Subject: Petrol crop-spraying helicopter

We make crop sprayers and sell them through farm machinery dealers. They ask for an unmanned petrol helicopter for small, wet or terraced fields where a tractor can't go. We expect to sell 120 a year. Please design one for us.

It has to carry 13 kg of spray. At 5 m/s over a 4 m swath we need at least 12 litres per hectare. Crews work far from mains power, so it must spray for 30 minutes in total before anything needs charging. Fields can reach 40 °C, and everything gets wet with chemicals.

Two people lift it off a pick-up, so the empty mass must stay under 26 kg. With nothing taken off, it must stow in a space 2.3 m long, 0.9 m wide and 0.9 m high.

It should take 1.5 g in turns with full tanks. If the engine stops in the air, the pilot must still be able to steer it down. If the main electrical supply to the controls fails, they must stay alive for at least five minutes.

Our dealers have ordinary workshops and no special rigs. They must be able to change the wearing parts of the drive without sending the machine back to us.

We are aiming for a build cost of about 6,500 dollars, so that a dealer can sell it at around 15,000. At our numbers we can't carry expensive tooling. How and where things are made is up to you.

---

**What 13 kg of spray asks of the rotor**

At the 26 kg limit, with 13 kg of spray and 3 litres of fuel (2.2 kg), the craft takes off at 41 kg. At 1.5 g that is about 600 N of lift.

I choose a two-blade rotor 2.2 m across, a disc of 3.8 m². On a 40 °C day, hovering takes 404^1.5 / √(2 × 1.13 × 3.8) = 2.8 kW in theory, or about 4.3 kW at a figure of merit of 0.65. A bought 80 cc flat twin gives 5.5 kW at 9,000 rpm, but only about 5.1 in that heat, which leaves 0.8 for the tail and the belts and little to climb with. A 1.8 m rotor would need 5.2 kW before the tail took its share, so it loses.

**From 9,000 rpm to 1,300**

The crankshaft stands upright, parallel to the mast. A horizontal one would need a bevel pair or a twisted belt at full power. The reduction has two stages: a toothed belt, 30 to 45 teeth, then a module 2.5 gear pair, 14 to 65. Together they give 6.96, so the mast turns at 1,292 rpm. A single gear stage with the same pinion would need a wheel reaching about 124 mm from the mast, into the posts of the fuel canisters' bands, which come within 99 mm of it.

The teeth carry 8.75 N m / 17.5 mm = 500 N at full power. On a face of 12 mm that is about 39 MPa by Lewis, roughly twice what acetal bears, so the wheel is nitrided 42CrMo4. The case-hardened pinion is 14 mm wide and covers it on both sides.

A centrifugal clutch with two steel shoes bites at about 2,700 rpm, so the engine can idle with the rotor still.

**Steering with a dead engine**

Two sprag freewheels sit in the driven pulley. They are rated at 2 × 17 = 34 N m against a mean 8.75; the engine's firing peaks have yet to be worked out. The tail is driven from the countershaft, on the rotor's side of them, so it keeps turning when the engine stops.

The tail drive is a toothed belt 3,000 mm long with a quarter twist, inside the boom. A shaft would need a bevel box at each end. The boom is a 35 x 1 mm tube. Full mast torque of 40 N m over 1.36 m asks 30 N of tail thrust, which bends the boom to only about 36 MPa at the frame. Two braces are there for stiffness. Seen from above, the two rotors clear each other by about 65 mm.

**Holding 6.8 kN per blade**

Each blade weighs 0.645 kg and pulls 0.645 × 0.57 × 136² = 6.8 kN. One 12 mm spindle runs through the hub, so the two pulls cancel in it and the hub doesn't have to carry them. It floats in two rubber dampers. Each grip turns on two ball bearings and a thrust bearing. The 10 mm shoulder of the blade bolt sees 6,800 / (2 × 78.5) = 43 MPa.

Carbon blades would be stiffer but need moulds. At 120 craft a year I use a routed ash spar with a glued cedar trailing edge. A brass bar in the nose brings the balance to a quarter of the chord, against flutter. Aluminium doublers 2.5 mm thick spread the bolt's load into the wood.

**Moving the blades**

Three servos tilt and lift the swashplate. I estimate 2 to 5 N m of feathering torque per blade. At 5 N m, two pitch arms of 42 mm need 238 N, or 79 N per servo if they share it evenly. On a 20 mm horn that is 1.6 N m, which would overload a common servo rated at 1.1. I take a stronger one in the same standard case, rated at 1.7 N m and peaking at 5. If one blade asks 5 N m and the other 2, a servo sees up to 97 N, or 1.9 N m, as the heavier blade passes, but only about 1.1 on average over a turn.

The tail servo is of the same kind and gives 1.7 / 0.012 × 36/40 = 128 N at the slider. Whether that holds the tail blades at full pitch is to be tested.

**A frame that keeps the shafts parallel**

Two 3 mm aluminium plates stand 76 mm apart. A welded tube frame would need machining after welding to line up the shafts. Here the milled bearing blocks and the engine mount sit on 5 mm shoulder screws. The rear screw of each pair has a reamed hole and the front one a slot, which takes up scatter. Both plates are laser-cut; the mill then cuts the fitted holes and slots and breaks the edges. Carbon plate would save mass but costs more.

**Carrying and spreading the liquid**

One wide tank under the frame would take the pumps' place, and its liquid could surge across the whole width. I use two low tanks beside the centreline, each with its own pump. Each holds about 6.6 litres to the brim. They are rotationally moulded in polyethylene, which resists the chemicals and needs only cheap moulds.

Five nozzles of 0.32 l/min give 1.6 l/min at 2.5 bar. Two diaphragm pumps each deliver 1 l/min at 3 bar. The spray boom's aluminium tubes carry the liquid themselves, and a hose loops over each folding joint.

**Heat, fuel and current**

A fan on the crankshaft blows air down through both cylinders' fins, since a hovering craft has no slipstream. Basalt sleeves cover the exhaust headers where they pass the canisters and the main gear. The canisters feed a small header tank that traps air before the carburettor.

There is no generator. A 5 Ah battery feeds pumps (4.2 A), ignition (about 1 A) and servos with their controller (about 3.2 A): 5 / 8.4 = 36 minutes. The regulator gives 30 A for a moment, since five stalled servos would draw 28 A. A reserve pack of 0.7 Ah takes over the servo rail if the regulator fails. At 5 A it lasts 0.7 / 5 = 8 minutes. Looms run along the plates, and no cable crosses a turning joint.

**Making 120 a year**

Sheet parts are laser-cut and bent. Blocks and head parts are milled or turned from bar and plate. The boxes and the fan's housing are sintered from nylon powder, which needs no tool. Engine, servos, pumps, belts, bearings and screws are bought. The rotor dampers, the spray tanks and the fuel canisters are the pieces that need moulds.

**Building it and opening it again**

The skids and arches are welded first. The left plate takes the countershaft and engine, then the right plate closes the frame. The frame then goes onto the arches, and tanks and tail boom follow. The tail belt goes on before the main gear, which slides in through a window in the side plate with about 1 mm to spare at each end. The clutch block and upper bearing block come next, then tail rotor, servos, head, controller, exhaust, canisters, nose box, spray boom and blades.

For a belt change, the same two blocks lift out. An idler in a slot tensions the drive belt. The tail belt also needs the main gear and the tail shaft out. Hand tools do for this, but pressed bearings and freewheels need a shop press.

**Check against the brief**

The larger engine, the boxes' seals and the levelling hose asked for below aren't in the model that follows yet, and they hold up the release.

- 13 kg of spray: to be tested on the first mouldings. The tanks hold 13.2 litres to the brim, and a moulding 0.5 % small each way would use up the margin. Their centre lies 83 mm behind the mast, so the trim shifts as they empty.
- 12 litres per hectare: met by flow, 1.6 / 0.12 = 13.3. The 4 m swath from a boom of 2.95 m is to be tested.
- 30 minutes of spraying: not shown. It takes 4.2 of the 5 Ah, and the other 0.8 must cover four fillings' starts and all flight with the pumps off. That has to be added up, and a larger battery fitted if it falls short.
- 40 °C: missed for power; cooling is to be tested. The thin air takes the engine down to about 5.1 kW, little more than a hover at 41 kg needs with tail and belts. That is too little to catch a sinking craft; the larger engine asked for under 1.5 g has to cover this too.
- Wet with chemicals: anodised aluminium and polyethylene serve it, but the thrust bearings and the main gears are open and rely on grease; to be tested. The electronics' boxes have no lid seals yet, and their grommets stand open round the cables; both must be sealed.
- Empty mass under 26 kg: not shown. The budget is 20 kg, and aluminium plate may bring it to 23, both with the present engine. The pieces have to be added up with the larger one. To be weighed.
- Stowed size: met. With blades and spray arms folded aft, and the blades' pitch set level, it is about 2.08 x 0.78 x 0.8 m.
- 1.5 g: missed in a held turn; the strength is to be tested under load. By the hover sum it would take about 7.8 kW to hold, so the engine allows it only for a moment. An engine of at least 7.8 × 5.5 / 5.1 = 8.4 kW, plus the tail's and the belts' share, must replace it, or a stronger one still if a whirl test shows a figure of merit under 0.65; drive, tail rotor, cooling, empty mass and cost then have to be worked out again.
- Steering with a stopped engine: provided for; to be tested in flight.
- Controls after a supply failure: met by calculation, about eight minutes.
- Dealer service: to be tested by a trial strip-down. Belts and main gear are laid out to come out with hand tools, and the pressed parts need no more than a shop press.
- 6,500 dollars: not costed; parts and labour must be priced for 120 a year before release. Wooden blades, aluminium plate, bought units and few moulds serve it.

Some weak spots stay open. Flutter is calculated to begin above 1,700 rpm, and a whirl test must confirm it. The open gears need fresh grease about every two flying hours. At the upper estimate of feathering torque the swashplate servos work close to their rating, so it has to be measured, and stronger servos fitted if it proves true. With a pump for each tank, unequal pumps would drain the two sides unevenly; a levelling hose between the tanks must be added. The rotor has no brake, so crews must wait for it to stop. The buyer has yet to say whether this wait and the greasing will do, or a brake and a gear cover are needed. The battery must be charged on the ground.

design.py (build123d, millimetres) builds the pieces and their assembly, and ends with product, the parts list, where each made piece names the folder of its shop programs. Its other words: bodies: what moves as one, the first standing still; joins: how the copies of a body hold; joints: a tree, each at 0 in the pose drawn; stops: copies that meet at the end of a range; loops: pins that close a linkage; couples: gears, screws, belts and cables; springs: their two ends; cables: drawn only; order: each copy with the way it comes from, and how far; show: about six seconds of the product at work; yearly: how many are made in a year; spec: the ratings, loads, sizes and flows of such a product; drives: what moves each axis; tools: tool points with their payload; balances: it walks, flies, swims or balances. Part 1 of 6:

FILE: design.py
"""Petrol crop-spraying helicopter, laid out with X forward, Y left and Z up from the floor under the mast, then turned by HEADING."""

import math
from functools import cache

from build123d import *


HEADING = Rot(0, 0, 90)  # the nose points along +Y
SIDES = (1, -1)  # left, right
EDGE = 0.5  # lead-in chamfer of bores, seats and shaft ends
PITCH = {3: 0.5, 4: 0.7, 5: 0.8, 6: 1, 8: 1.25, 10: 1}  # ISO metric threads; M10 is fine
CLEAR = {3: 3.4, 4: 4.5, 5: 5.5, 6: 6.6, 8: 9}  # ISO 273 clearance holes
B6001, B6002, B6900, B6901 = (12, 28, 8), (15, 32, 9), (10, 22, 6), (12, 24, 6)  # ISO 15 ball bearings: bore, outside, width
B686, B688, B6800, B6806 = (6, 13, 5), (8, 16, 5), (10, 19, 5), (30, 42, 7)
SPRAG, SPRAG_FIT = (15, 35, 11), 0.02  # CSK15PP freewheel with a keyway in each ring, pressed on n6 and into N6
SHAFT_KEY, PULLEY_KEY, SHAFT_KEY_R, PULLEY_KEY_R, KEY_PLAY = (5, 3, 18), (2, 2, 20), 5.6, 16.9, 0.1  # DIN 6885: width, height, length; the radius that each lies on
CIRCLIP, CIRCLIP_GROOVE = (29, 37, 1.5), 1.6  # DIN 472 35
PRESS, BEARING_PRESS, BOND = 0.02, 0.015, 0.03  # a seat's interference, that of a ball bearing, and the gap for retaining compound
JOURNAL, SLIP_SEAT = 12.01, 28.01  # m5 and H7, for the 6001 bearings
SHOULDER_ROOT, BORE_EASE = 0.5, 0.6  # a hardened shoulder has no sharp root, and what sits against it has a chamfer in its bore
MAST_THRUST, GRIP_THRUST, TAIL_THRUST = (15, 28, 9), (12, 26, 9), (6, 12, 4.5)  # 51102, 51101, F6-12M
WASHER = {5: (5.3, 10, 1), 6: (6.4, 12, 1.6), 8: (8.4, 16, 1.6), 10: (10.5, 20, 2)}  # ISO 7089

# Landing gear
GEAR_TUBE, GEAR_WALL, ARCH_WALL = 18, 1.5, 2
SKID_Y, SKID_Z, LOOP_R = 325, GEAR_TUBE / 2, 58
LOOP_X = (-314, 242)  # centres of the rear and the front loop
LOOP_Z = SKID_Z + 2 * LOOP_R
ARCH_X, ARCH_Z, ARCH_R = (-200, 125), 262, 100
COPE, COPE_D = 3, GEAR_TUBE + 0.25  # a coped tube ends 3 short of the axis of the tube that it meets
CUSHION_D, CUSHION_SQUEEZE, CLAMP_W, CLAMP_H, CLAMP_SPAN, CLAMP_GAP = 22, 0.3, 14, 15, 32, 0.5

# Frame
PLATE_T, FRAME_IN = 3, 38
FRAME_OUT = FRAME_IN + PLATE_T
FRAME_Z = ARCH_Z + CLAMP_H
FRAME_REAR, FRAME_FRONT, FRAME_TOP = -295, 372, 595
ANGLE, ANGLE_T, ANGLE_L, ANGLE_Y = 20, 2, 380, 53
ANGLE_X = sum(ARCH_X) / 2
ANGLE_BOLTS, ANGLE_BOLT_Z = (-145, -50, 50, 145), 11  # from the angle's middle and its underside
POST_D, POST_THREAD = 10, 13
BRACE_BAR, BRACE_BAR_D, BRACE_BAR_HALF = (-260, 338), 12, 96
CRADLE_BOLTS = [(-45, 320), (45, 320)]
PLAIN_POSTS = [(-283, 290), (-72, 557), (358, 470), (325, 562)]
SIDE_THREAD = 11  # depth of the M4 threads behind the side plates
FITTED, FITTED_SEAT, FITTED_THREAD = (5, 6, 4, 8), 3.5, 12.5  # shoulder screws in reamed holes put the engine and the three blocks in line
FITTED_SLOT = 1  # the front screw of each pair stands in a slot this much longer than wide, which takes up the scatter of their distance

# Main drive, all of it
MODULE, PINION_TEETH, GEAR_TEETH, PINION_SHIFT = 2.5, 14, 65, 0.3
BACKLASH = 0.1  # off each wheel of the main pair and of the starter's
COUNTER_X = MODULE * ((PINION_TEETH + GEAR_TEETH) / 2 + PINION_SHIFT)
BELT_PITCH, BELT_LAND, BELT_BACK = 5, 0.57, 1.2  # round-tooth 5M
DRIVE_TEETH, DRIVEN_TEETH, TAIL_TEETH = 30, 45, 16
BELT_W, TAIL_BELT_W, FLANGE_T = 25, 9, 1.5
GROOVE_R, GROOVE_IN = 1.7, 0.55  # a pulley's groove, and its centre under the tips
BELT_CENTRES, TAIL_CENTRES = 100.5, 1460  # belts of 400 and 3000
IDLER_AT, IDLER_D, IDLER_W, IDLER_TRAVEL, IDLER_FLANGE = (57, 25.2), 32, 27, 8, (20, 3)  # on the back of the slack run, from the countershaft; its travel takes up 8 of belt
ENGINE_X, TAIL_X = COUNTER_X + BELT_CENTRES, COUNTER_X - TAIL_CENTRES
BLOCK_T, LOWER_Z, UPPER_Z = 16, 470, 560  # the faces of the two bearing blocks that look at each other
BLOCK_LUGS, LUG_W = (-20, 120), 16
DECK_SCREWS = [(x, y) for x in BLOCK_LUGS for y in (20, -20)]
SPACER = (12, 16, 5)
PULLEY_W, PULLEY_HUB, BELT_Z = 30, 8.5, 543.5
DRIVEN_W, DRIVEN_LIP, DRIVEN_HOLE, DRIVEN_HOLE_R, DRIVEN_HOLES = 28, 2, 9, 26, 12
PULLEY_Z, DRIVEN_Z = BELT_Z - PULLEY_W / 2, BELT_Z - DRIVEN_W / 2
SPRAG_Z = DRIVEN_Z + DRIVEN_LIP
SPRAG_TOP = SPRAG_Z + 2 * SPRAG[2]
COUNTER_PLAY = 0.5  # the countershaft stands on its lower bearing, and the upper one floats in its seat
FREEWHEEL_SPACER = UPPER_Z - COUNTER_PLAY - SPRAG_TOP
TAIL_PULLEY_W = 13
PINION_Z, PINION_W, GEAR_Z, GEAR_W, GEAR_WEB = 508, 14, 509, 12, 4
GEAR_RIM, GEAR_RECESS = 142.5, (GEAR_W - GEAR_WEB) / 2
SPOKES, SPOKE_W, SPOKE_ENDS, SPOKE_ROOT_R = 6, 8, (24, 70), 6.5  # SPOKE_ENDS: the radii between which they stand free
GEAR_SPIGOT, GEAR_SPIGOT_L, GEAR_BOLT_R, GEAR_BOLTS, GEAR_FLANGE_T = 26, GEAR_RECESS + GEAR_WEB, 19, 6, 6
GEAR_HUB_Z, GEAR_HUB_L, GEAR_PIN_Z = GEAR_Z, 28, 531
MAST_COLLAR, COLLAR_SCREW = (27, 11.5), 6.5
MAGNET_Z = UPPER_Z - COLLAR_SCREW
MAST_D, MAST_TOP = 15, 737
MAST_SLIDE, MAST_SLIDE_Z, HUB_BORE = 14.96, 590, 14.98  # from here up the mast is ground down for the swashplate's bush
MAST_FOOT = LOWER_Z - BLOCK_T - MAST_THRUST[2]
CLUTCH_BLOCK_T, CLUTCH_BOSS_H, CLUTCH_LIP, CLUTCH_LUGS = 12, 34, 3.5, (-24, 84)
BELL_SPACER = CLUTCH_BOSS_H - CLUTCH_LIP - 2 * B6001[2]
BELL_Z, BELL_D, BELL_DEPTH, BELL_WEB, LINER = 497, 64, 18, 4, (56, 60, 14)
FLYWHEEL_Z, FLYWHEEL_T, FLYWHEEL_TEETH, STARTER_TEETH = 488, 6, 96, 12  # module 1
STARTER_X, STARTER_D, STARTER_EARS = (FLYWHEEL_TEETH + STARTER_TEETH) / 2, 36, 25
SHOE_Z, SHOE_T, SHOE_PIVOT, SHOE_HOOK = FLYWHEEL_Z + FLYWHEEL_T, 11.8, (17, 9), 20
SPRING_D, SPRING_WIRE, HOOK_PIN, HOOK_NECK = 7.5, 1.4, 3, 2  # 96 N as fitted: the shoes bite at 2700 rpm
SPRING_L = 2 * SHOE_HOOK + HOOK_NECK  # as fitted, inside its hooks, which bear on the far sides of the pins' necks
FAN_Z, FAN_D, FAN_DISC, FAN_H, FAN_BLADES, FAN_HUB, FAN_SPIGOT = 452, 110, 4, 22, 8, 44, 20
FAN_ROOT_R = 6.5  # at the blades' roots
FAN_SCREWS = [(16 * math.cos(math.radians(a)), 16 * math.sin(math.radians(a))) for a in (70, 160, 250, 340)]
TAPER, TAPER_L, CRANK_TIP = (17, 14), 30, 169  # crankshaft taper 1:10
ENGINE_Z, ENGINE_BOLT, MOUNT_T, MOUNT_LUG = 335, 27, 10, 38
ENGINE_SPIGOT, ENGINE_NOSE, NOSE_BOLT, HEAD_Y, HEAD_BOLT = (54, 3), 110, 10, 104, (15, 8)  # the back plate's spigot centres the engine in its mount
CYLINDER_Z, FIN, PORT_X, PORT_BOLT = 48, 66, -36, 18
CARB_X, CARB_W, LEVER_L, LEVER_T = 52, 20, 20, 6.5
SHROUD_WALL, SHROUD_INLET, SHROUD_FEET = 2, 84, [(66, 26), (60, -28), (-66, -26), (-60, 28)]
TONGUE_R, SCROLL = 58, [(62, -8), (69, 36)]  # each half of the fan's housing widens from its tongue: radius, angle
DUCT_HALF, DUCT_IN, BAFFLE_T = FIN / 2 + 1, 44, 0.8
HEAT_WASHER = (4.3, 8.5, 2)  # PTFE, between the cylinder and its baffle

# Rotor head
HUB_Z, AZIMUTH, COLLECTIVE, CONING = 745, -52, 5, 2
ROTOR_R, BLADE_BOLT, CHORD, BLADE_T, ROOT_W, ROOT_T, DOUBLER_T, BUSH_D = 1100, 110, 85, 12, 36, 14, 2.5, 14
ROOT_WASHER = (28, 5)
FORK_GAP = ROOT_T + 2 * (DOUBLER_T + ROOT_WASHER[1])  # wider than the bearings that pass through it, so that the cheeks are solid
BLADE_SCREW, HUB_SCREW, TAIL_SCREW = (10, 40, 8, 13), (6, 30, 5, 9.5), (5, 18, 4, 8)  # ISO 7379 pattern: both shear planes lie on the ground shoulder
BOLT_BORE, TAIL_BOLT_BORE = BLADE_SCREW[0] + 0.1, TAIL_SCREW[0] + 0.1
SPAR_BACK = 11.5  # the ash spar is as wide as the root, and this thick where the cedar trailing edge is glued on
TRAILING = [(ROOT_W, 0), (60, 1), (CHORD, 3.5), (CHORD, 4.5), (66, 6.3), (ROOT_W, SPAR_BACK)]  # from the nose and the underside; it turns up, which cancels the camber's moment
TRAILING_MITRE = 60
WEIGHT, WEIGHT_AT, WEIGHT_SUNK = (850, 6, 5), (545, 7 - ROOT_W / 2), 0.7  # a brass bar in the nose balances the section at a quarter of its chord, against flutter
HUB_HALF, HUB_D, COLUMN, COLUMN_L, HUB_BOLT_Z, FOLLOWER_Z = 28, 32, 28, 46, -25, -40
BLADE_BLEND, TAIL_BLEND = (70, 160), (16, 45)  # from the bolt: where a root ends and the aerofoil begins
SPINDLE_D, SPINDLE_THREAD, DAMPER, DAMPER_SQUEEZE = 12, 20, (12, 20, 12), 0.3
DAMPER_WASHER, SPINDLE_ROOM = (12.1, 18, 1), 16  # the spindle floats 2 clear of the hub
GRIP_X, GRIP_THRUST_X, GRIP_D, FORK_D, FORK_FLAT, GRIP_END = 30, 58, 32, 44, 19.5, 126
SHIM_T, GRIP_FLARE = 0.5, (62, 74)
SPINDLE_HALF = GRIP_THRUST_X + GRIP_THRUST[2] + SHIM_T + B6001[2]
ARM_SEAT, ARM_SCREWS, ARM_T, LINK_R = 14.5, (42, 53), 10, 42
SWASH_Z, SWASH_DROP, SERVO_R = 665, 13.5, 48
SWIVEL, SWIVEL_BALL = (17, 30, 10), (25, 14)  # GE17C spherical plain bearing: bore, outside, width of the outer ring; sphere and width of the inner
SWIVEL_BUSH = (15, 17, 15)  # ISO 3547 wrapped bush, PTFE lined
BALL_D, BALL_W, BALL_SPACER, ROD_END_L, ROD_END_THREAD = 7.94, 6, 2, 21, 9  # M3 rod end
BALL_OUT = BALL_SPACER + BALL_W / 2  # from a seat to the centre of its ball
FOLLOWER_T, FOLLOWER_EYE, LINK_T = 8, 19, 5.9
PIVOT, SHOE_SCREW = (4, 6, 3, 4), (6, 12, 5, 5)  # shoulder screws: shoulder and its length, thread and its length
PIVOT_BORE, SHOE_BORE, PIVOT_BUSH = 4.1, 6.1, (4, 5.5, 4)
DECK_Z, DECK_T, BRACKET_T, DECK_R = UPPER_Z + BLOCK_T, 5, 3, 4
SERVO_AZIMUTHS, SERVO_Z, HORN_HOLES, HORN_TOP = (0, 120, 240), 22, (12, 20), 17
SERVO_CASE, SERVO_MID, SERVO_HOLES, EAR_T = (40.4, 20), 10.1, (49.5, 10), 2.5  # standard servo; SERVO_MID: output to the case's middle
SERVO_AXIS_R, SERVO_EAR = SERVO_R - HORN_HOLES[1], HORN_TOP + BALL_OUT
BRACKET_L, BRACKET_FOOT, BRACKET_SCREWS = 60, 23, [(-20, 13.5), (20, 13.5)]
GUIDE_X, GUIDE_H, GUIDE_W, GUIDE_PIN, GUIDE_SLOT, GUIDE_SCREWS = -64, 104, 20, 4, 7, (16, 25)
THROTTLE_SERVO = (325, 410)

# Tail
BOOM_Z, BOOM_D, BOOM_WALL, BOOM_FRONT = 490, 35, 1, -135
BOOM_CLAMPS, BOOM_CLAMP_T, BOOM_CLAMP_SCREWS = (-283, -145), 12, (-17, -6)
COLLAR_D, COLLAR_T, COLLAR_TOP, COLLAR_SCREW_Y, EAR_HALF, SLIT, PINCH_Z = 45, 10, 23, 14, 7, 3, 31
TRAY_COLLARS, SERVO_COLLARS, BRACE_X, ROD_GUIDE_X, TIE_X = (-335, -460), (-862, -938), -1035, -1119, -769
BRACE_D, BRACE_EYE, BRACE_EYE_T = 10, 22, 4
CASE_X, CASE_L, CASE_HALF, CASE_PLATE_T, CASE_PINCH_Z = 34, 46, 21, 6, 26  # CASE_X: from the tail shaft to the boom's end
CASE_SCREWS, CASE_KEY, CASE_POST = [(x, z) for x in (46, 72) for z in (14, -14)], (59, 0), -21
TAIL_Y, TAIL_R, TAIL_AZIMUTH, TAIL_PITCH, TAIL_SHAFT_D = -78, 195, 15, 8, 8
TAIL_BOLT, TAIL_CHORD, TAIL_BLADE_T, TAIL_ROOT_W, TAIL_ROOT_T = 44, 42, 5, 22, 6
TAIL_DOUBLER_T, TAIL_BUSH_D = 1, 8
TAIL_FORK_GAP = TAIL_ROOT_T + 2 * TAIL_DOUBLER_T
TAIL_HUB_D, TAIL_GRIP_X, TAIL_THRUST_X, TAIL_GRIP_D, TAIL_FORK_D, TAIL_FORK_FLAT, TAIL_GRIP_END = 16, 9, 16, 17, 20, 9, 52
TAIL_HUB_THREAD = 9
TAIL_STUB = TAIL_THRUST_X + TAIL_THRUST[2] + SHIM_T + B686[2]
TAIL_ARM, TAIL_ARM_T, TAIL_LINK = 15, 5, 20
YOKE_T, YOKE_BOSS, SLEEVE_NOSE, SLEEVE_TAIL = 7, 6.5, 4, 8  # the sleeve runs on past the yoke and the bearing, so that it doesn't cock
YOKE_Z = TAIL_ARM * math.sin(math.radians(TAIL_PITCH)) + math.sqrt(TAIL_LINK**2 - (TAIL_ARM * (1 - math.cos(math.radians(TAIL_PITCH)))) ** 2)
RING_Z = YOKE_Z + YOKE_T / 2 + YOKE_BOSS + B6800[2] / 2  # from the tail hub to the middle of the pitch ring
RING_Y, RING_LEG, STUD_L, STUD_THREAD, CRANK_BOSS = TAIL_Y + RING_Z, 17, 5, 4, (8, 5)
CRANK_ARMS, CRANK_PLATE_T, CRANK_SCREWS = (40, 36), 4, [(60, 15), (60, -15)]
CRANK_TOP = BOOM_Z - CASE_HALF - CRANK_PLATE_T
SHEET_T, SHEET_R = 2, 2  # trays and mounts
MOUNT_WEB, TAIL_SERVO_Z, PUSHROD_D, PUSHROD_THREAD = 28, 459, 5, 12
TAIL_POST_D, TAIL_POST_THREAD = 8, 8
FIN_T = 2
FIN_OUTLINE = [(-2, 108, 2), (54, 108, 6), (160, 6, 12), (140, -28, 40), (54, -292, 8), (-6, -292, 2), (4, -284, 6), (38, -24, 20), (38, 24, 20), (6, 100, 6)]  # from the tail shaft
FIN_WINDOW = [(24, 94, 3), (48, 94, 4), (116, 26, 3), (52, 26, 4)]

# Exhaust
PIPE_Y, PIPE_Z, PIPE_D, PIPE_WALL = 80, 463, 55, 1
PIPE_X = (-118, -300, -480, -620)  # mouth, the barrel's two ends, tail
HEADER_D, HEADER_R, HEADER_BEND, HEADER_LEAD, FLANGE, GASKET_T = 22, 44, 50, 39, 4, 1
PIPE_TAIL_D, STINGER_D, STINGER_R, STINGER_BEND, STINGER_SPLAY, STINGER_LEGS = 34, 14, 28, 75, 32, (22, 42)
STINGER_IN, CONE_MOUTH, COUPLER = 8, 17, (22, 28, 40)
LAGGING_T, LAGGING_GAPS = 4, (30, 22)  # a sleeve keeps each header's heat from the canister and the main gear
CLIP_Z = 502

# Fuel canisters
CAN_L, CAN_W, CAN_H, CAN_R, CAN_Z, CAN_WALL = 175, 100, 240, 22, 302, 3
CAN_NECK, CAN_NECK_H, CAN_MOUTH, CAP_D, CAP_H = 62, 42, 50, 72, 34
BAND_Z, BAND_W, BAND_T, BAND_X, BAND_PULL = 513, 20, 0.8, 95, 0.2  # BAND_PULL: how far a band is drawn into its vessel
CAN_EDGES, CAN_STEP, CAN_SLOPE = (20, 15), 2, 30  # the band bears on a shoulder
BAND_Y = FRAME_OUT + 2 * FRAME_IN  # the band's posts are cross members
PAD, PAD_GAP = (120, 15, 10), 7  # a foam strip behind each vessel takes up its moulding tolerance
CAN_Y = BAND_Y + SHEET_T + PAD_GAP - CAN_STEP + CAN_W / 2
CRADLE_L, CRADLE_LIP, FUEL_OUTLET_Z = 120, 36, 26
OUTLET_L, COCK_L, CLUNK = 8, 16, (14, 22)
SUMP, SUMP_AT, SUMP_EAR, SUMP_TAILS = (60, 44, 44), (112, 385), 38, (-15, 0, 15)  # the header tank, and across from it the reserve pack

# Sprayer
TANK_L, TANK_W, TANK_H, TANK_R, TANK_EDGES, TANK_WALL = 380, 200, 100, 40, (26, 16), 3
TANK_X, TANK_Y, TANK_NECK_X, TANK_NECK, TANK_NECK_H, TANK_OUTLET_X = -83, 161, -152, 30, 16, 110
BEAD_W, BEAD_H, BREATHER_AT = 18, 3, (-152, 60)  # a bead each side of the rear strap holds the tank fore and aft
BEARER_W, BEARER_H, BEARER_WALL, BEARER_L, BEARER_HALF = 15, 25, 1.5, 556, 92.5
CRUSH_SLEEVE = (4.2, 7, BEARER_H - BEARER_WALL)
BEARER_X, BEARER_Z = (ANGLE_X - BEARER_HALF, ANGLE_X + BEARER_HALF), FRAME_Z - BEARER_H
TANK_Z, STRAP_BOLT = BEARER_Z - PAD_GAP - TANK_H, TANK_Y - ANGLE_Y
TANK_MOUTH, TANK_PITCH, FUNNEL_WALL, FUNNEL_SPOUT = 24, 2, 1, 18
FUNNEL_COLLAR_D, FUNNEL_COLLAR_H, FUNNEL_SOCKET, NECK_IN = 38, 32, 12, 14
FUNNEL = [(0, 1), (13, 1, 2), (13, 18, 5), (57, 90, 12), (42, 118)]  # the inside: radius, height, bend
PUMP_Y, PUMP_FEET, PUMP_PLATE_Y = 25, 52, 20
SPRAY_X, SPRAY_D, SPRAY_WALL, SPRAY_Z = 225, 18, 1, LOOP_Z + 20
CROSS, CROSS_SCREW = 33, 12.5
SPRAY_HALF, KNUCKLE_D, KNUCKLE_L, KNUCKLE_BODY, KNUCKLE_FLAT, SPIGOT_L = 343, 25, 34, 19, 10, 20
HINGE_Y = SPRAY_HALF + KNUCKLE_L
DISC, DISC_CONE, DISC_SET, DISCS = (6.2, 12.5, 0.7), 0.3, 0.22, 3  # DIN 2093 A 12.5 in two packs of three: 2 kN on the lap, which holds 5 N m
DIHEDRAL, ARM_LEAD, ARM_BEND_R, ARM_L = 7, 30, 90, 1025
NOZZLE_PITCH, FEED_Y = 728, 70

# Boxes
BOX_WALL, LID_H = 2, 14
NOSE, NOSE_Z, NOSE_TRAY_T, NOSE_TRAY_SCREWS = (118, 132, 106), 318, 8, (320, 358)
NOSE_X = FRAME_FRONT + 3 + NOSE[0] / 2
NOSE_FEET = [(x, y) for x in (-35, 35) for y in (-26, 26)]
BATTERY, BATTERY_Y, NOSE_FLOOR = (92, 46, 90), 30, 10
POWER_BOARD, POWER_Y, POWER_Z, BOARD_T, BOARD_INSET = (92, 62), -29, 16, 1.6, 4
CONTROL, CONTROL_BOARD, CONTROL_BOARD_Z = (160, 100, 34), (100, 66), 10
CONTROL_X, CONTROL_Z = sum(TRAY_COLLARS) / 2, BOOM_Z + COLLAR_TOP + SHEET_T
IMU, IMU_PAD, HOOP_Y, HOOP_W, HOOP_FOOT, HOOP_SCREW = (62, 56, 40), 3, 22, 10, 60, 70
HOOP_PAD, HOOP_GAP = (50, HOOP_W, 3), 2  # foam under each hoop, so that the unit touches nothing hard
IGNITION, IGNITION_EAR, RELAY, RELAY_EAR = (312, 505), 38, (350, 520), 25
REGULATOR, REGULATOR_EAR = (30, 385), 32
LOOM_Z, LOOM_CLIPS, LOOM_OUT = 297, (-40, 60, 180, 250), 9
THROTTLE_LEAD_Z, THROTTLE_CLIPS = 560, (-50, 60, 300)
BOOM_LEADS = {"tail": (-45, 2.5), "antenna": (7, 3)}  # on the boom: angle from its top toward the left, and diameter
GROMMET = (16, 11)
SERVICE_HOLE, SERVICE_Y = 22, -26  # the programming lead goes in here, through the controller's rear wall
NOSE_GROMMETS, CONTROL_GROMMET_Z = [(-22, 45), (-22, 78)], 18
SWITCH, MAIN_SWITCH, CHARGE_SOCKET = (-30, 80), (-8, 66), (-47, 86)  # in the nose box's front
POWER_PLUGS = {"battery": (40, 12), "main": (14, 22), "charge": (30, -22), "stop": (0, -19), "link": (-38, 8), "regulator": (25, -5), "pump 1": (-16, 21), "pump 2": (-16, 7), "ignition": (-16, -7), "relay": (-16, -21)}  # on the boards
CONTROL_PLUGS = {"power": (14, -24), "link": (17, -11), "swash 3": (38, -12), "swash 2": (38, -3), "swash 1": (38, 6), "speed": (38, 15), "throttle": (26, 25), "tail": (-38, -14), "inertial": (-36, 0), "antenna": (-38, 15), "receiver": (-12, -26)}
HOOP_T, LID_T, PILOT = 1.5, 3, 2.3  # PILOT: for ST2.9 screws in nylon


def sin(degrees):
    return math.sin(math.radians(degrees))


def cos(degrees):
    return math.cos(math.radians(degrees))


def polar(radius, degrees):
    return radius * cos(degrees), radius * sin(degrees)


def pitch_radius(teeth):
    return teeth * BELT_PITCH / (2 * math.pi)


def housing(bearing):
    return round(bearing[1] - BEARING_PRESS, 3)


def on(point, way, across=None):
    """The place at a point of a face that looks this way: holes and screws go in against it."""
    return Location(Plane(origin=point, z_dir=way, x_dir=across))


UP, DOWN, FORE, AFT, LEFT, RIGHT = (0, 0, 1), (0, 0, -1), (1, 0, 0), (-1, 0, 0), (0, 1, 0), (0, -1, 0)
FLIP, HALF_TURN = Rot(180, 0, 0), Rot(0, 0, 180)
ON_Z = (Align.CENTER, Align.CENTER, Align.MIN)
UNDER_Z = (Align.CENTER, Align.CENTER, Align.MAX)
ABOUT_X = Plane(origin=(0, 0, 0), x_dir=LEFT, z_dir=DOWN)  # for half sections that turn about X


def outline(corners, plane=Plane.XY):
    """A sketch through corners (x, y) or (x, y, radius)."""
    points = [c[:2] for c in corners]
    if sum(a[0] * b[1] - a[1] * b[0] for a, b in zip(points, points[1:] + points[:1])) < 0:
        points.reverse()
    with BuildSketch(plane) as sketch:
        Polygon(*points, align=None)
        for x, y, radius in (c for c in corners if len(c) > 2 and c[2]):
            fillet(sketch.vertices().sort_by_distance((x, y, 0))[0], radius)
    return sketch.sketch


def half_section(corners, plane=Plane.XZ):
    """A sketch to revolve, through corners (radius, height) or (radius, height, chamfer)."""
    points = []
    for before, here, after in zip(corners[-1:] + corners, corners, corners[1:] + corners[:1]):
        corner = Vector(here[:2])
        points += [tuple(corner + (Vector(to[:2]) - corner).normalized() * here[2])[:2] for to in (before, after)] if len(here) > 2 else [here]
    return outline(points, plane)


def strip(path, thickness, plane=Plane.XY):
    """The section of a bent strip along its middle line (x, y) or (x, y, inner radius)."""
    flanks = []
    for side in SIDES:
        flank = []
        for k, here in enumerate(path):
            ways = [(Vector(b[:2]) - Vector(a[:2])).normalized() for a, b in zip(path[max(k - 1, 0):k + 1], path[max(k - 1, 0) + 1:k + 2])]
            normal = Vector(UP).cross(ways[0] + ways[-1]).normalized()
            point = Vector(here[:2]) + normal * (side * thickness / 2 / normal.dot(Vector(UP).cross(ways[0])))
            outside = ways[0].cross(ways[-1]).Z * side < 0
            flank.append((point.X, point.Y, here[2] + thickness * outside if len(here) > 2 else 0))
        flanks += flank[::side]
    return outline(flanks, plane)


def both_ways(half):
    return half + [(-x, *rest) for x, *rest in half[::-1]]


def bore(diameter, depth):
    Cylinder(diameter / 2, depth, align=UNDER_Z, mode=Mode.SUBTRACT)


def seat(diameter, depth):
    """A bore with its lead-in."""
    bore(diameter, depth)
    Cone(diameter / 2, diameter / 2 + EDGE, EDGE, align=UNDER_Z, mode=Mode.SUBTRACT)


def drilled(diameter, depth):
    """A blind hole with the drill's point."""
    bore(diameter, depth)
    with Locations((0, 0, -depth)):
        Cone(0, diameter / 2, 0.3 * diameter, align=UNDER_Z, mode=Mode.SUBTRACT)


def tapped(size, depth):
    """A blind thread, drilled three pitches deeper."""
    bore(size, depth)
    bore(round(size - PITCH[size], 1), depth + 3 * PITCH[size])


def tapped_end(size, depth, height, way):
    """The corners of a blind thread in the end of a turned piece, from the axis to the mouth."""
    core = round(size - PITCH[size], 1) / 2
    return [(r, height - way * d) for r, d in ((0, depth + 3 * PITCH[size]), (core, depth + 3 * PITCH[size]), (core, depth), (size / 2, depth), (size / 2, 0))]


def gear_teeth(module, teeth, plane=Plane.XY, backlash=BACKLASH, shift=0):
    """An involute spur gear of 20 degrees, with a tooth on +X."""
    pitch = module * teeth / 2
    base, root, tip = pitch * cos(20), pitch + (shift - 1.25) * module, pitch + (shift + 1) * module
    involute = lambda r: math.degrees(math.tan(a := math.acos(min(base / r, 1))) - a)
    half = lambda r: math.degrees(((math.pi + 4 * shift * sin(20) / cos(20)) * module - 2 * backlash) / (4 * pitch)) + involute(pitch) - involute(r)
    low = max(base, root + 0.35 * module)
    flank = [(r, half(r)) for r in (low, (low + tip) / 2, tip)]
    flare = math.degrees(0.25 * module / root)
    foot = half(low) + flare
    blend = [(root, foot), (root + 0.35 * (low - root), half(low) + flare / 4), flank[0]]
    edges = []
    for turn in (360 * k / teeth for k in range(teeth)):
        edges += [Edge.make_three_point_arc(*[polar(r, turn - a) for r, a in arc]) for arc in (blend, flank)]
        edges += [Edge.make_line(polar(tip, turn - half(tip)), polar(tip, turn + half(tip)))]
        edges += [Edge.make_three_point_arc(*[polar(r, turn + a) for r, a in arc[::-1]]) for arc in (flank, blend)]
        edges += [Edge.make_line(polar(root, turn + foot), polar(root, turn + 360 / teeth - foot))]
    with BuildSketch(plane) as gear:
        add(Face(Wire(edges)))
    return gear.sketch


def tube_section(path, diameter, wall):
    with BuildSketch(Plane(path @ 0, z_dir=path % 0)) as section:
        Circle(diameter / 2)
        Circle(diameter / 2 - wall, mode=Mode.SUBTRACT)
    return section.sketch


def servo_holes():
    """The four ear holes, from the output's axis; the case's long end lies on +X."""
    return [(SERVO_MID + a * SERVO_HOLES[0] / 2, b * SERVO_HOLES[1] / 2) for a in SIDES for b in SIDES]


def corners_of(size, inset):
    return [(a * (size[0] / 2 - inset), b * (size[1] / 2 - inset)) for a in SIDES for b in SIDES]


def spun(inside, wall, plane=Plane.XZ):
    """The half section of a spun shell round its inside line, which starts on the axis."""
    line = [(0, inside[0][1] - wall / 2)]
    for k, here in list(enumerate(inside))[1:]:
        ways = [(Vector(b[:2]) - Vector(a[:2])).normalized() for a, b in zip(inside[k - 1:k + 1], inside[k:k + 2])]
        normal = (ways[0] + ways[-1]).cross(Vector(UP)).normalized()
        point = Vector(here[:2]) + normal * (wall / 2 / normal.dot(ways[0].cross(Vector(UP))))
        line.append((point.X, point.Y, *here[2:]))
    return strip(line, wall, plane)


# ---------------------------------------------------------------- standard parts

@cache
def make_cap_screw(size, length):
    head, key = {3: (5.5, 2.5), 4: (7, 3), 5: (8.5, 4), 6: (10, 5), 8: (13, 6)}[size]
    with BuildPart() as screw:
        revolve(half_section([(0, -length), (size / 2, -length, 0.12 * size), (size / 2, 0), (head / 2, 0), (head / 2, size, 0.1 * size), (0, size)]), Axis.Z)
        with BuildSketch(Plane.XY.offset(size)):
            RegularPolygon(key / 2, 6, major_radius=False)
        extrude(amount=-0.55 * size, mode=Mode.SUBTRACT)
    return screw.part


@cache
def make_countersunk_screw(size, length):
    with BuildPart() as screw:
        revolve(half_section([(0, -length), (size / 2, -length, 0.1 * size), (size / 2, -0.62 * size), (1.12 * size, 0), (0, 0)]), Axis.Z)
        with BuildSketch():
            RegularPolygon(0.31 * size, 6, major_radius=False)
        extrude(amount=-0.44 * size, mode=Mode.SUBTRACT)
    return screw.part


@cache
def make_tapping_screw(length):
    with BuildPart() as screw:
        revolve(half_section([(0, -length), (0.3, -length), (1.45, 2.3 - length), (1.45, 0), (2.75, 0), (2.75, 2.4, 1), (0, 2.4)]), Axis.Z)
        with Locations((0, 0, 2.4)):
            Box(3, 0.7, 2.6, mode=Mode.SUBTRACT)
            Box(0.7, 3, 2.6, mode=Mode.SUBTRACT)
    return screw.part


@cache
def make_shoulder_screw(shoulder, length, size, thread):
    with BuildPart() as screw:
        head, high = {4: (3.4, 2.8), 5: (4.5, 4), 6: (5, 4.5), 10: (8, 7)}[shoulder]
        revolve(half_section([(0, -length - thread), (size / 2, -length - thread, 0.3), (size / 2, -length), (shoulder / 2, -length), (shoulder / 2, 0), (head, 0), (head, high, 0.3), (0, high)]), Axis.Z)
        with BuildSketch(Plane.XY.offset(high)):
            RegularPolygon(shoulder / 4, 6, major_radius=False)
        extrude(amount=-0.45 * shoulder, mode=Mode.SUBTRACT)
    return screw.part


@cache
def make_set_screw(size, length):
    with BuildPart() as screw:
        revolve(half_section([(0, -length), (size / 2, -length, 0.12 * size), (size / 2, 0), (0, 0)]), Axis.Z)
        with BuildSketch():
            RegularPolygon(size / 4, 6, major_radius=False)
        extrude(amount=-size / 2, mode=Mode.SUBTRACT)
    return screw.part


@cache
def make_nut(size, plain=0):
    """A lock nut, or a plain one of this height."""
    flats, high, whole = {3: (5.5, 2.4, 4), 4: (7, 3.2, 5), 5: (8, 4.7, 6.2), 6: (10, 5.2, 7), 8: (13, 6.8, 9.2), 10: (16, 8.4, 10), 12: (18, 10.8, 12)}[size]
    with BuildPart() as nut:
        with BuildSketch():
            RegularPolygon(flats / 2, 6, major_radius=False)
        extrude(amount=plain or high)
        if not plain:  # the nylon insert
            with Locations((0, 0, high)):
                Cone(0.47 * flats, 0.4 * flats, whole - high, align=ON_Z)
        Hole(size / 2)
    return nut.part


@cache
def make_ring(inside, outside, height, ease=0):
    """Washers, shims, spacers, sleeves, rods and magnets."""
    with BuildPart() as ring:
        with BuildSketch():
            Circle(outside / 2)
            if inside:
                Circle(inside / 2, mode=Mode.SUBTRACT)
        extrude(amount=height)
        if ease:
            chamfer(ring.edges().filter_by(GeomType.CIRCLE).sort_by(SortBy.RADIUS)[:2], ease)
    return ring.part


@cache
def make_stud(length):
    with BuildPart() as stud:
        Cylinder(1.5, length, align=UNDER_Z)
    return stud.part


@cache
def make_spring_pin(diameter, length):
    """ISO 8752, as it sits in its hole."""
    with BuildPart() as pin:
        with Locations((0, 0, -length / 2)):
            Cylinder(diameter / 2, length)
            chamfer(pin.edges().filter_by(GeomType.CIRCLE), diameter / 5, diameter / 10)
            Cylinder(0.3 * diameter, length, mode=Mode.SUBTRACT)
        with Locations((0, -diameter / 2, -length / 2)):
            Box(0.12 * diameter, diameter, length, mode=Mode.SUBTRACT)
    return pin.part


@cache
def make_pin(diameter, length, inside=0):
    with BuildPart() as pin:
        revolve(half_section([(inside / 2, 0), (diameter / 2, 0, 0.3), (diameter / 2, length, 0.3), (inside / 2, length)]), Axis.Z)
    return pin.part


@cache
def make_key(width, height, length):
    with BuildPart() as key:
        with BuildSketch():
            SlotOverall(length, width)
        extrude(amount=height)
    return key.part


def make_circlip():
    with BuildPart() as clip:
        add(make_ring(*CIRCLIP))
        with Locations((-CIRCLIP[1] / 2, 0)):
            Box(CIRCLIP[1] / 2, 6.8, 4 * CIRCLIP[2], mode=Mode.SUBTRACT)
    return clip.part


@cache
def make_disc_spring():
    """Unloaded; it stands on its outer edge."""
    inside, outside, thick = DISC[0] / 2, DISC[1] / 2, DISC[2]
    with BuildPart() as disc:
        revolve(half_section([(outside, 0), (outside, thick), (inside, DISC_CONE + thick), (inside, DISC_CONE)]), Axis.Z)
    return disc.part


def keyway(width, start, end):
    """An open keyway along Z, between two radii on +X."""
    with Locations((start, 0)):
        Box(end - start, width, 200, align=(Align.MIN, Align.CENTER, Align.CENTER), mode=Mode.SUBTRACT)


@cache
def make_freewheel():
    with BuildPart() as wheel:
        add(make_ring(*SPRAG, BORE_EASE))
        keyway(SHAFT_KEY[0], 0, SHAFT_KEY_R + SHAFT_KEY[1] + KEY_PLAY)
        keyway(PULLEY_KEY[0], PULLEY_KEY_R, SPRAG[1])
    return wheel.part


def make_spring_anchor():
    """A grooved pin with a neck for the spring's hook."""
    with BuildPart() as pin:
        revolve(half_section([(0, 0), (HOOK_PIN / 2, 0, 0.3), (HOOK_PIN / 2, 12.2), (HOOK_NECK / 2, 12.2), (HOOK_NECK / 2, 13.8), (HOOK_PIN / 2, 13.8), (HOOK_PIN / 2, 16, 0.3), (0, 16)]), Axis.Z)
    return pin.part


def race(size):
    return size[0] + 0.32 * (size[1] - size[0])


def raceway(size, gap):
    middle, ball = size[2] / 2, 0.06 * (size[1] - size[0])
    return [(race(size) / 2 + gap + out, z) for out, z in ((0, 0), (0, middle - ball / 2), (ball / 2, middle), (0, middle + ball / 2), (0, size[2]))]


@cache
def make_inner_ring(size):
    with BuildPart() as ring:
        revolve(half_section([(size[0] / 2, size[2]), (size[0] / 2, 0), *raceway(size, 0)]), Axis.Z)
    return ring.part


@cache
def make_outer_ring(size):
    with BuildPart() as ring:
        revolve(half_section([(size[1] / 2, size[2], 0.3), (size[1] / 2, 0, 0.3), *raceway(size, 0.05)]), Axis.Z)
    return ring.part


@cache
def make_thrust_race(size):
    """The housing washer with the balls and their cage."""
    with BuildPart() as washer:
        inside, outside, high = size[0] / 2 + 0.2, size[1] / 2, size[2]
        revolve(half_section([(inside, 0), (outside, 0), (outside, 0.3 * high), (outside - 0.6, 0.3 * high), (outside - 0.6, 0.7 * high), (inside, 0.7 * high)]), Axis.Z)
    return washer.part


@cache
def make_thrust_washer(size):
    with BuildPart() as washer:
        with BuildSketch(Plane.XY.offset(size[2])):
            Circle(size[1] / 2 - 0.1)
            Circle(size[0] / 2, mode=Mode.SUBTRACT)
        extrude(amount=-0.3 * size[2])
    return washer.part


def make_swivel_ball():
    with BuildPart() as ball:
        Sphere(SWIVEL_BALL[0] / 2)
        Box(SWIVEL[1], SWIVEL[1], SWIVEL_BALL[1], mode=Mode.INTERSECT)
        Hole(SWIVEL[0] / 2)
    return ball.part


def make_swivel_race():
    with BuildPart() as ring:
        Cylinder(SWIVEL[1] / 2, SWIVEL[2])
        Sphere(SWIVEL_BALL[0] / 2 + 0.03, mode=Mode.SUBTRACT)
    return ring.part


@cache
def make_rod_end():
    with BuildPart() as body:
        Cylinder(6, 4.5, rotation=(90, 0, 0))
        with Locations((0, 0, -ROD_END_L)):
            Cylinder(3.25, 14, align=ON_Z)
            Cylinder(2.2, 16.5, align=ON_Z)
        with BuildSketch(Plane.XY.offset(-ROD_END_L)):
            RegularPolygon(3.5, 6, major_radius=False)
        extrude(amount=3)
        with Locations(on((0, 0, -ROD_END_L), DOWN)):
            bore(3, ROD_END_THREAD + 1)
        Sphere(BALL_D / 2 + 0.03, rotation=(90, 0, 0), mode=Mode.SUBTRACT)
    return body.part


@cache
def make_rod_end_ball():
    with BuildPart() as ball:
        Sphere(BALL_D / 2)
        Box(BALL_D, BALL_W, BALL_D, mode=Mode.INTERSECT)
        Cylinder(3 / 2, BALL_W, rotation=(90, 0, 0), mode=Mode.SUBTRACT)
    return ball.part


def make_ball_stud():
    with BuildPart() as stud:
        revolve(half_section([(0, -STUD_THREAD), (1.5, -STUD_THREAD, 0.3), (1.5, 0), (2.5, 0), (2.5, 1), (1.3, 2), (1.3, STUD_L), (0, STUD_L)]), Axis.Z)
        with Locations((0, 0, STUD_L)):
            Sphere(2.5)
        with BuildSketch(Plane.XY.offset(STUD_L + 2.5)):
            RegularPolygon(1, 6, major_radius=False)
        extrude(amount=-2.5, mode=Mode.SUBTRACT)
    return stud.part


@cache
def make_servo():
    with BuildPart() as case:
        with BuildSketch(Plane.XY.offset(10)):
            with Locations((SERVO_MID, 0)):
                RectangleRounded(*SERVO_CASE, 1.5)
        extrude(amount=-36.7)
        with BuildSketch():
            with Locations((SERVO_MID, 0)):
                RectangleRounded(54.5, SERVO_CASE[1], 1.5)
            with Locations(*servo_holes()):
                Circle(CLEAR[3] / 2, mode=Mode.SUBTRACT)
        extrude(amount=EAR_T)
        with Locations((0, 0, 10)):
            Cylinder(6.5, 1.6, align=ON_Z)
        with Locations((0, 0, 11.6)):
            bore(6, 6)
    return case.part


@cache
def make_servo_horn():
    """The splined output with its metal horn and the horn's screw."""
    with BuildPart() as horn:
        revolve(half_section([(0, 5.7), (2.95, 5.7), (2.95, 12), (2.7, 12), (2.7, HORN_TOP + 1.5, 0.5), (0, HORN_TOP + 1.5)]), Axis.Z)
        with BuildSketch(Plane.XY.offset(12)):
            Circle(5.5)
            SlotCenterPoint((HORN_HOLES[1] / 2, 0), (HORN_HOLES[1], 0), 7)
            with Locations(*[(r, 0) for r in HORN_HOLES]):
                Circle(1.5, mode=Mode.SUBTRACT)
        extrude(amount=HORN_TOP - 12)
    return horn.part


def pulley_teeth(teeth, phase=0):
    """The section of a 5M pulley, with a groove at this angle."""
    tips = pitch_radius(teeth) - BELT_LAND
    with BuildSketch() as section:
        Circle(tips)
        with PolarLocations(tips - GROOVE_IN, teeth, start_angle=phase):
            Circle(GROOVE_R, mode=Mode.SUBTRACT)
    return section.sketch


@cache
def make_pulley(teeth, width, inside, hub=0, pin=0, phase=0, ease=0):
    """A 5M pulley between two flanges; its hub lies under z = 0."""
    tips = pitch_radius(teeth) - BELT_LAND
    with BuildPart() as pulley:
        extrude(pulley_teeth(teeth, phase), amount=width)
        with Locations((0, 0, 0), (0, 0, width - FLANGE_T)):
            Cylinder(tips + 2.8, FLANGE_T, align=ON_Z)
        if hub:
            Cylinder(hub / 2, PULLEY_HUB, align=UNDER_Z)
            with Locations(on((hub, 0, -PULLEY_HUB / 2), FORE)):
                bore(pin, 2 * hub)
        Hole(inside / 2)
        if ease:
            chamfer(pulley.edges().filter_by(GeomType.CIRCLE).group_by(Axis.Z)[-1].sort_by(SortBy.RADIUS)[0], ease)
    return pulley.part


COUNTER_TURN = (180 - AZIMUTH * GEAR_TEETH) / PINION_TEETH
BELT_WHEELS = [(Vector(0, 0), pitch_radius(DRIVEN_TEETH)), (Vector(BELT_CENTRES, 0), pitch_radius(DRIVE_TEETH)), (Vector(IDLER_AT), -IDLER_D / 2 - BELT_BACK)]  # the idler bends the belt backward
BELT_SPANS = [(b - a, before - after) for (a, before), (b, after) in zip(BELT_WHEELS, BELT_WHEELS[1:] + BELT_WHEELS[:1])]
BELT_FACES = [math.degrees(math.atan2(span.Y, span.X) - math.acos(step / span.length)) for span, step in BELT_SPANS]  # where the back of each run looks
BELT_RUNS = [math.sqrt(span.length**2 - step**2) for span, step in BELT_SPANS]
BELT_WRAPS = [radius * math.radians((BELT_FACES[k] - BELT_FACES[k - 1]) % math.copysign(360, radius)) for k, (_, radius) in enumerate(BELT_WHEELS)]
FIRST_TOOTH = pitch_radius(DRIVEN_TEETH) * math.radians(COUNTER_TURN - BELT_FACES[-1]) % BELT_PITCH
DRIVE_PHASE = BELT_FACES[0] + math.degrees((FIRST_TOOTH - BELT_WRAPS[0] - BELT_RUNS[0]) / pitch_radius(DRIVE_TEETH))


def on_belt(length, out):
    """The point this far along the pitch line from where it meets the driven pulley, and this far outside it."""
    for k, (centre, radius) in enumerate(BELT_WHEELS):
        if length <= BELT_WRAPS[k] + BELT_RUNS[k]:
            face = BELT_FACES[k - 1] + math.degrees(min(length, BELT_WRAPS[k]) / radius)
            return centre + polar(radius + out, face) + polar(max(length - BELT_WRAPS[k], 0), face + 90)
        length -= BELT_WRAPS[k] + BELT_RUNS[k]


def make_drive_belt():
    """About the countershaft, with the clutch on +X."""
    def loop(out):
        arcs = [[on_belt(sum(BELT_WRAPS[:k] + BELT_RUNS[:k]) + share * wrap, out) for share in (0, 0.5, 1)] for k, wrap in enumerate(BELT_WRAPS)]
        with BuildSketch() as area:
            with BuildLine():
                for k, arc in enumerate(arcs):
                    Line(arcs[k - 1][-1], arc[0])
                    ThreePointArc(*arc)
            make_face()
        return area.sketch

    with BuildPart() as belt:
        with BuildSketch():
            add(loop(BELT_BACK))
            add(loop(-BELT_LAND), mode=Mode.SUBTRACT)
            with Locations(*[on_belt(FIRST_TOOTH + k * BELT_PITCH, -BELT_LAND - 0.6) for k in range(round(sum(BELT_WRAPS + BELT_RUNS) / BELT_PITCH))]):
                Circle(1.45)
        extrude(amount=BELT_W / 2, both=True)
    return belt.part


def make_tail_belt():
    """About the countershaft; it twists a quarter turn on its way aft. Drawn without teeth"""
    inside, outside = pitch_radius(TAIL_TEETH) - BELT_LAND, pitch_radius(TAIL_TEETH) + BELT_BACK
    stations = [Plane(origin=(-TAIL_CENTRES * k / 18, 0, 0), x_dir=(0, cos(5 * k), sin(5 * k)), z_dir=FORE) for k in range(19)]
    with BuildPart() as belt:
        for side in SIDES:
            loft([outline([(side * r, w * TAIL_BELT_W / 2) for r, w in ((inside, -1), (outside, -1), (outside, 1), (inside, 1))], plane) for plane in stations], ruled=True)
        for plane, way in ((Plane.XY, Align.MIN), (Plane.XZ.shift_origin((-TAIL_CENTRES, 0, 0)), Align.MAX)):
            with BuildSketch(plane):
                Circle(outside)
                Circle(inside, mode=Mode.SUBTRACT)
                Rectangle(2 * outside, 3 * outside, align=(way, Align.CENTER), mode=Mode.INTERSECT)
            extrude(amount=TAIL_BELT_W / 2, both=True)
    return belt.part


# ---------------------------------------------------------------- bought units

NOSE_SCREWS = corners_of((2 * NOSE_BOLT,) * 2, 0)

def make_engine():
    """80 cc flat twin with carburettor, air filter and plug caps."""
    with BuildPart() as engine:
        revolve(half_section([(0, -ENGINE_SPIGOT[1]), (ENGINE_SPIGOT[0] / 2 - 0.02, -ENGINE_SPIGOT[1], EDGE), (ENGINE_SPIGOT[0] / 2 - 0.02, 0), (31, 0), (31, 88), (22, 98), (20, ENGINE_NOSE, 1), (0, ENGINE_NOSE)]), Axis.Z)
        with BuildSketch():
            RectangleRounded(70, 70, 8)
        extrude(amount=12)
        for side in SIDES:
            axis = on((0, 0, CYLINDER_Z), (0, side, 0), FORE)
            with Locations(axis):
                Cylinder(23, HEAD_Y, align=ON_Z)
                Cylinder(8, 118, align=ON_Z)
            with Locations(axis * Pos(0, 0, 114)):
                Cylinder(10, 20, align=ON_Z)
            with BuildSketch(*[Plane(axis).offset(42 + 7 * k) for k in range(9)]):
                RectangleRounded(FIN, FIN, 12)
            extrude(amount=2)
            with Locations((PORT_X / 2, side * PIPE_Y, CYLINDER_Z)):
                Box(-PORT_X, 28, 48)
            with Locations(*[on((x, side * HEAD_Y, CYLINDER_Z + HEAD_BOLT[1]), (0, side, 0)) for x in (HEAD_BOLT[0], -HEAD_BOLT[0])]):
                bore(4, 9)
            with Locations(on((PORT_X, side * PIPE_Y, CYLINDER_Z), AFT)):
                bore(HEADER_D - 2, 20)
            with Locations(*[on((PORT_X, side * PIPE_Y, CYLINDER_Z + z), AFT) for z in (PORT_BOLT, -PORT_BOLT)]):
                bore(5, 12)
        with Locations((CARB_X - 4, 0, CYLINDER_Z)):
            Box(40, CARB_W, 32)
        with Locations(on((CARB_X + 16, 0, CYLINDER_Z), FORE)):
            Cone(9.5, 22, 8, align=ON_Z)
        with Locations(on((CARB_X + 24, 0, CYLINDER_Z), FORE)):
            Cylinder(22, 24, align=ON_Z)
        with Locations(on((CARB_X + 8, 0, CYLINDER_Z - 16), DOWN)):  # fuel inlet
            Cylinder(2.2, 12, align=ON_Z)
        with Locations(on((CARB_X, CARB_W / 2, CYLINDER_Z), LEFT)):
            bore(5.1, 17)
        with Locations((0, 0, ENGINE_NOSE)):
            bore(TAPER[0] + 0.1, 90)
            with Locations(*NOSE_SCREWS):
                bore(4, 9)
        with Locations(*[on((x, y, 0), DOWN) for x, y in corners_of((2 * ENGINE_BOLT,) * 2, 0)]):
            bore(5, 11)
    return engine.part


def make_crankshaft():
    with BuildPart() as crank:
        foot = FAN_Z - ENGINE_Z
        revolve(half_section([(0, 20), (TAPER[0] / 2, 20), (TAPER[0] / 2, foot), (TAPER[1] / 2 + 0.1, foot + TAPER_L - 2), (5, foot + TAPER_L - 2), (5, CRANK_TIP, 0.8), (0, CRANK_TIP)]), Axis.Z)
    return crank.part


def make_throttle_lever():
    """On the carburettor's face, with its spindle."""
    with BuildPart() as lever:
        with BuildSketch(Plane.XY.offset(0.5)):
            SlotCenterPoint((LEVER_L / 2, 0), (LEVER_L, 0), 8)
            with Locations((LEVER_L, 0)):
                Circle(1.5, mode=Mode.SUBTRACT)
        extrude(amount=LEVER_T - 0.5)
        with Locations((0, 0, 1)):
            Cylinder(2.5, 18, align=UNDER_Z)
    return lever.part


def make_starter():
    """It hangs from its flange."""
    drop = UPPER_Z + CLUTCH_BLOCK_T - SHOE_Z - 3
    with BuildPart() as starter:
        revolve(half_section([(0, 8 - drop), (10, 8 - drop), (10, -50), (STARTER_D / 2, -46), (STARTER_D / 2, 22, 2), (0, 22)]), Axis.Z)
        extrude(gear_teeth(1, STARTER_TEETH, Plane.XY.offset(-drop)), amount=8)
        with BuildSketch():
            SlotCenterToCenter(2 * STARTER_EARS, 12, rotation=90)
            with Locations((0, STARTER_EARS), (0, -STARTER_EARS)):
                Circle(CLEAR[4] / 2, mode=Mode.SUBTRACT)
        extrude(amount=3)
        with Locations(*[on((14, 7 * side, 13), FORE) for side in SIDES]):  # terminals
            Cylinder(2.5, 8, align=ON_Z)
    return starter.part


@cache
def make_eared_box(length, width, height, ear):
    """The ignition module, the starter relay, the regulator and the reserve pack."""
    with BuildPart() as box:
        with BuildSketch():
            RectangleRounded(length, width, 3)
        extrude(amount=height)
        with BuildSketch():
            SlotCenterToCenter(2 * ear, 12)
            with Locations((ear, 0), (-ear, 0)):
                Circle(CLEAR[4] / 2, mode=Mode.SUBTRACT)
        extrude(amount=3)
    return box.part


@cache
def make_block(length, width, height, radius):
    """Battery, receiver and pads."""
    with BuildPart() as block:
        with BuildSketch():
            RectangleRounded(length, width, radius)
        extrude(amount=height)
    return block.part


def make_inertial_unit():
    with BuildPart() as unit:
        with BuildSketch():
            RectangleRounded(IMU[0], IMU[1], 4)
        extrude(amount=IMU[2])
        with Locations(on((-IMU[0] / 2, 0, IMU[2] / 2), AFT)):
            Cylinder(8, 6, align=ON_Z)
    return unit.part


def make_inertial_plug():
    with BuildPart() as plug:
        revolve(half_section([(8, 0), (13, 0, 1), (13, 14, 2), (7, 16), (5, 24), (0, 24), (0, 6), (8, 6)]), Axis.Z)
    return plug.part


def make_antenna():
    with BuildPart() as puck:
        Cylinder(28, 15, align=ON_Z)
        fillet(puck.edges().sort_by(Axis.Z)[-1], 7)
    return puck.part


def make_speed_sensor():
    with BuildPart() as sensor:
        Cylinder(4, FRAME_OUT - MAST_COLLAR[0] / 2 - 2, align=UNDER_Z)
        Cylinder(3, 12, align=ON_Z)
        with BuildSketch():
            RegularPolygon(6.5, 6, major_radius=False)
        extrude(amount=4)
    return sensor.part


def make_stop_switch():
    with BuildPart() as switch:
        Box(13, 8, 10, align=UNDER_Z)
        Cylinder(3, 8, align=ON_Z)
        with Locations((0, 0, 8)):
            Cone(1.35, 1.65, 10, align=ON_Z)
        with Locations((4.5, 0, -10), (-4.5, 0, -10)):
            Box(0.8, 2, 5, align=UNDER_Z)
    return switch.part


def make_main_switch():
    with BuildPart() as switch:
        Box(28, 15, 17, align=UNDER_Z)
        Cylinder(6, 11, align=ON_Z)
        with Locations((0, 0, 11)):
            Cone(2.2, 3, 17, align=ON_Z)
        with Locations((9, 0, -17), (-9, 0, -17)):
            Box(0.8, 6.3, 7, align=UNDER_Z)
    return switch.part


def make_charge_socket():
    with BuildPart() as socket:
        revolve(half_section([(0, -12), (5.5, -12), (5.5, 0), (4, 0), (4, 7, 0.4), (2.85, 7), (2.85, -2), (1, -2), (1, 6), (0, 6)]), Axis.Z)
    return socket.part


@cache
def make_loom_clip():
    """A loop along X on an adhesive foot."""
    with BuildPart() as clip:
        Box(12, 12, 1.5, align=ON_Z)
        with BuildSketch(Plane.YZ):
            Rectangle(3, LOOM_OUT, align=(Align.CENTER, Align.MIN))
            with Locations((0, LOOM_OUT)):
                Circle(5.4)
                Circle(4.2, mode=Mode.SUBTRACT)
        extrude(amount=3, both=True)
    return clip.part


@cache
def make_grommet(hole, inside, panel):
    with BuildPart() as grommet:
        lip = hole / 2 + 1.5
        revolve(half_section([(inside / 2, 1.5), (lip, 1.5, 0.6), (lip, 0), (hole / 2, 0), (hole / 2, -panel), (lip, -panel), (lip, -panel - 1.5, 0.6), (inside / 2, -panel - 1.5)]), Axis.Z)
    return grommet.part


def barb(start, hose):
    """The corners of a hose tail that rises from start."""
    return [(hose / 2, start), (hose / 2, start + 5), (hose / 2 + 0.5, start + 5), (hose / 2, start + 10), (hose / 2 + 0.5, start + 10), (hose / 2 - 0.2, start + 15), (hose / 2 - 1, start + 15)]


@cache
def make_barb(size, hose, thread):
    with BuildPart() as fitting:
        with BuildSketch():
            RegularPolygon(size / 2 + 1.5, 6, major_radius=False)
            Circle(hose / 2 - 1, mode=Mode.SUBTRACT)
        extrude(amount=4)
        revolve(half_section([(hose / 2 - 1, -thread), (size / 2, -thread, 0.4), (size / 2, 4), *barb(4, hose)]), Axis.Z)
    return fitting.part


@cache
def make_fuel_tail():
    with BuildPart() as tail:
        revolve(half_section([(1, 0), *barb(0, 4)]), Axis.Z)
    return tail.part


def make_fuel_barb():
    """A boss that is spin-welded on the canister: a thread for the cock outside, a tail for the clunk's hose inside."""
    with BuildPart() as boss:
        revolve(half_section([(1, 0), (8, 0), (8, OUTLET_L, 1), (4, OUTLET_L), (4, 1.5), (1, 1.5)]), Axis.Z)
        with Locations(FLIP):
            add(make_fuel_tail())
    return boss.part


def make_fuel_cock():
    """Its plug goes in from +X."""
    with BuildPart() as cock:
        Box(12, 12, COCK_L, align=ON_Z)
        Cylinder(4, 6, align=UNDER_Z)
        with Locations((0, 0, COCK_L)):
            add(make_fuel_tail())
        Hole(1)
        with Locations(on((6, 0, COCK_L / 2), FORE)):
            bore(7, 10)
    return cock.part


def make_cock_lever():
    """Open."""
    with BuildPart() as lever:
        with BuildSketch(Plane.XY.offset(1)):
            SlotCenterPoint((7, 0), (0, 0), 8)
        extrude(amount=3)
        with Locations((0, 0, 1)):
            Cylinder(6.95 / 2, 11, align=UNDER_Z)
        with Locations((0, 0, -6)):
            Cylinder(1, 8, rotation=(0, 90, 0), mode=Mode.SUBTRACT)
    return lever.part


def make_clunk():
    """A weighted pick-up that follows the fuel."""
    with BuildPart() as clunk:
        Cylinder(CLUNK[0] / 2, CLUNK[1], align=UNDER_Z)
        add(make_fuel_tail())
        Hole(1)
    return clunk.part
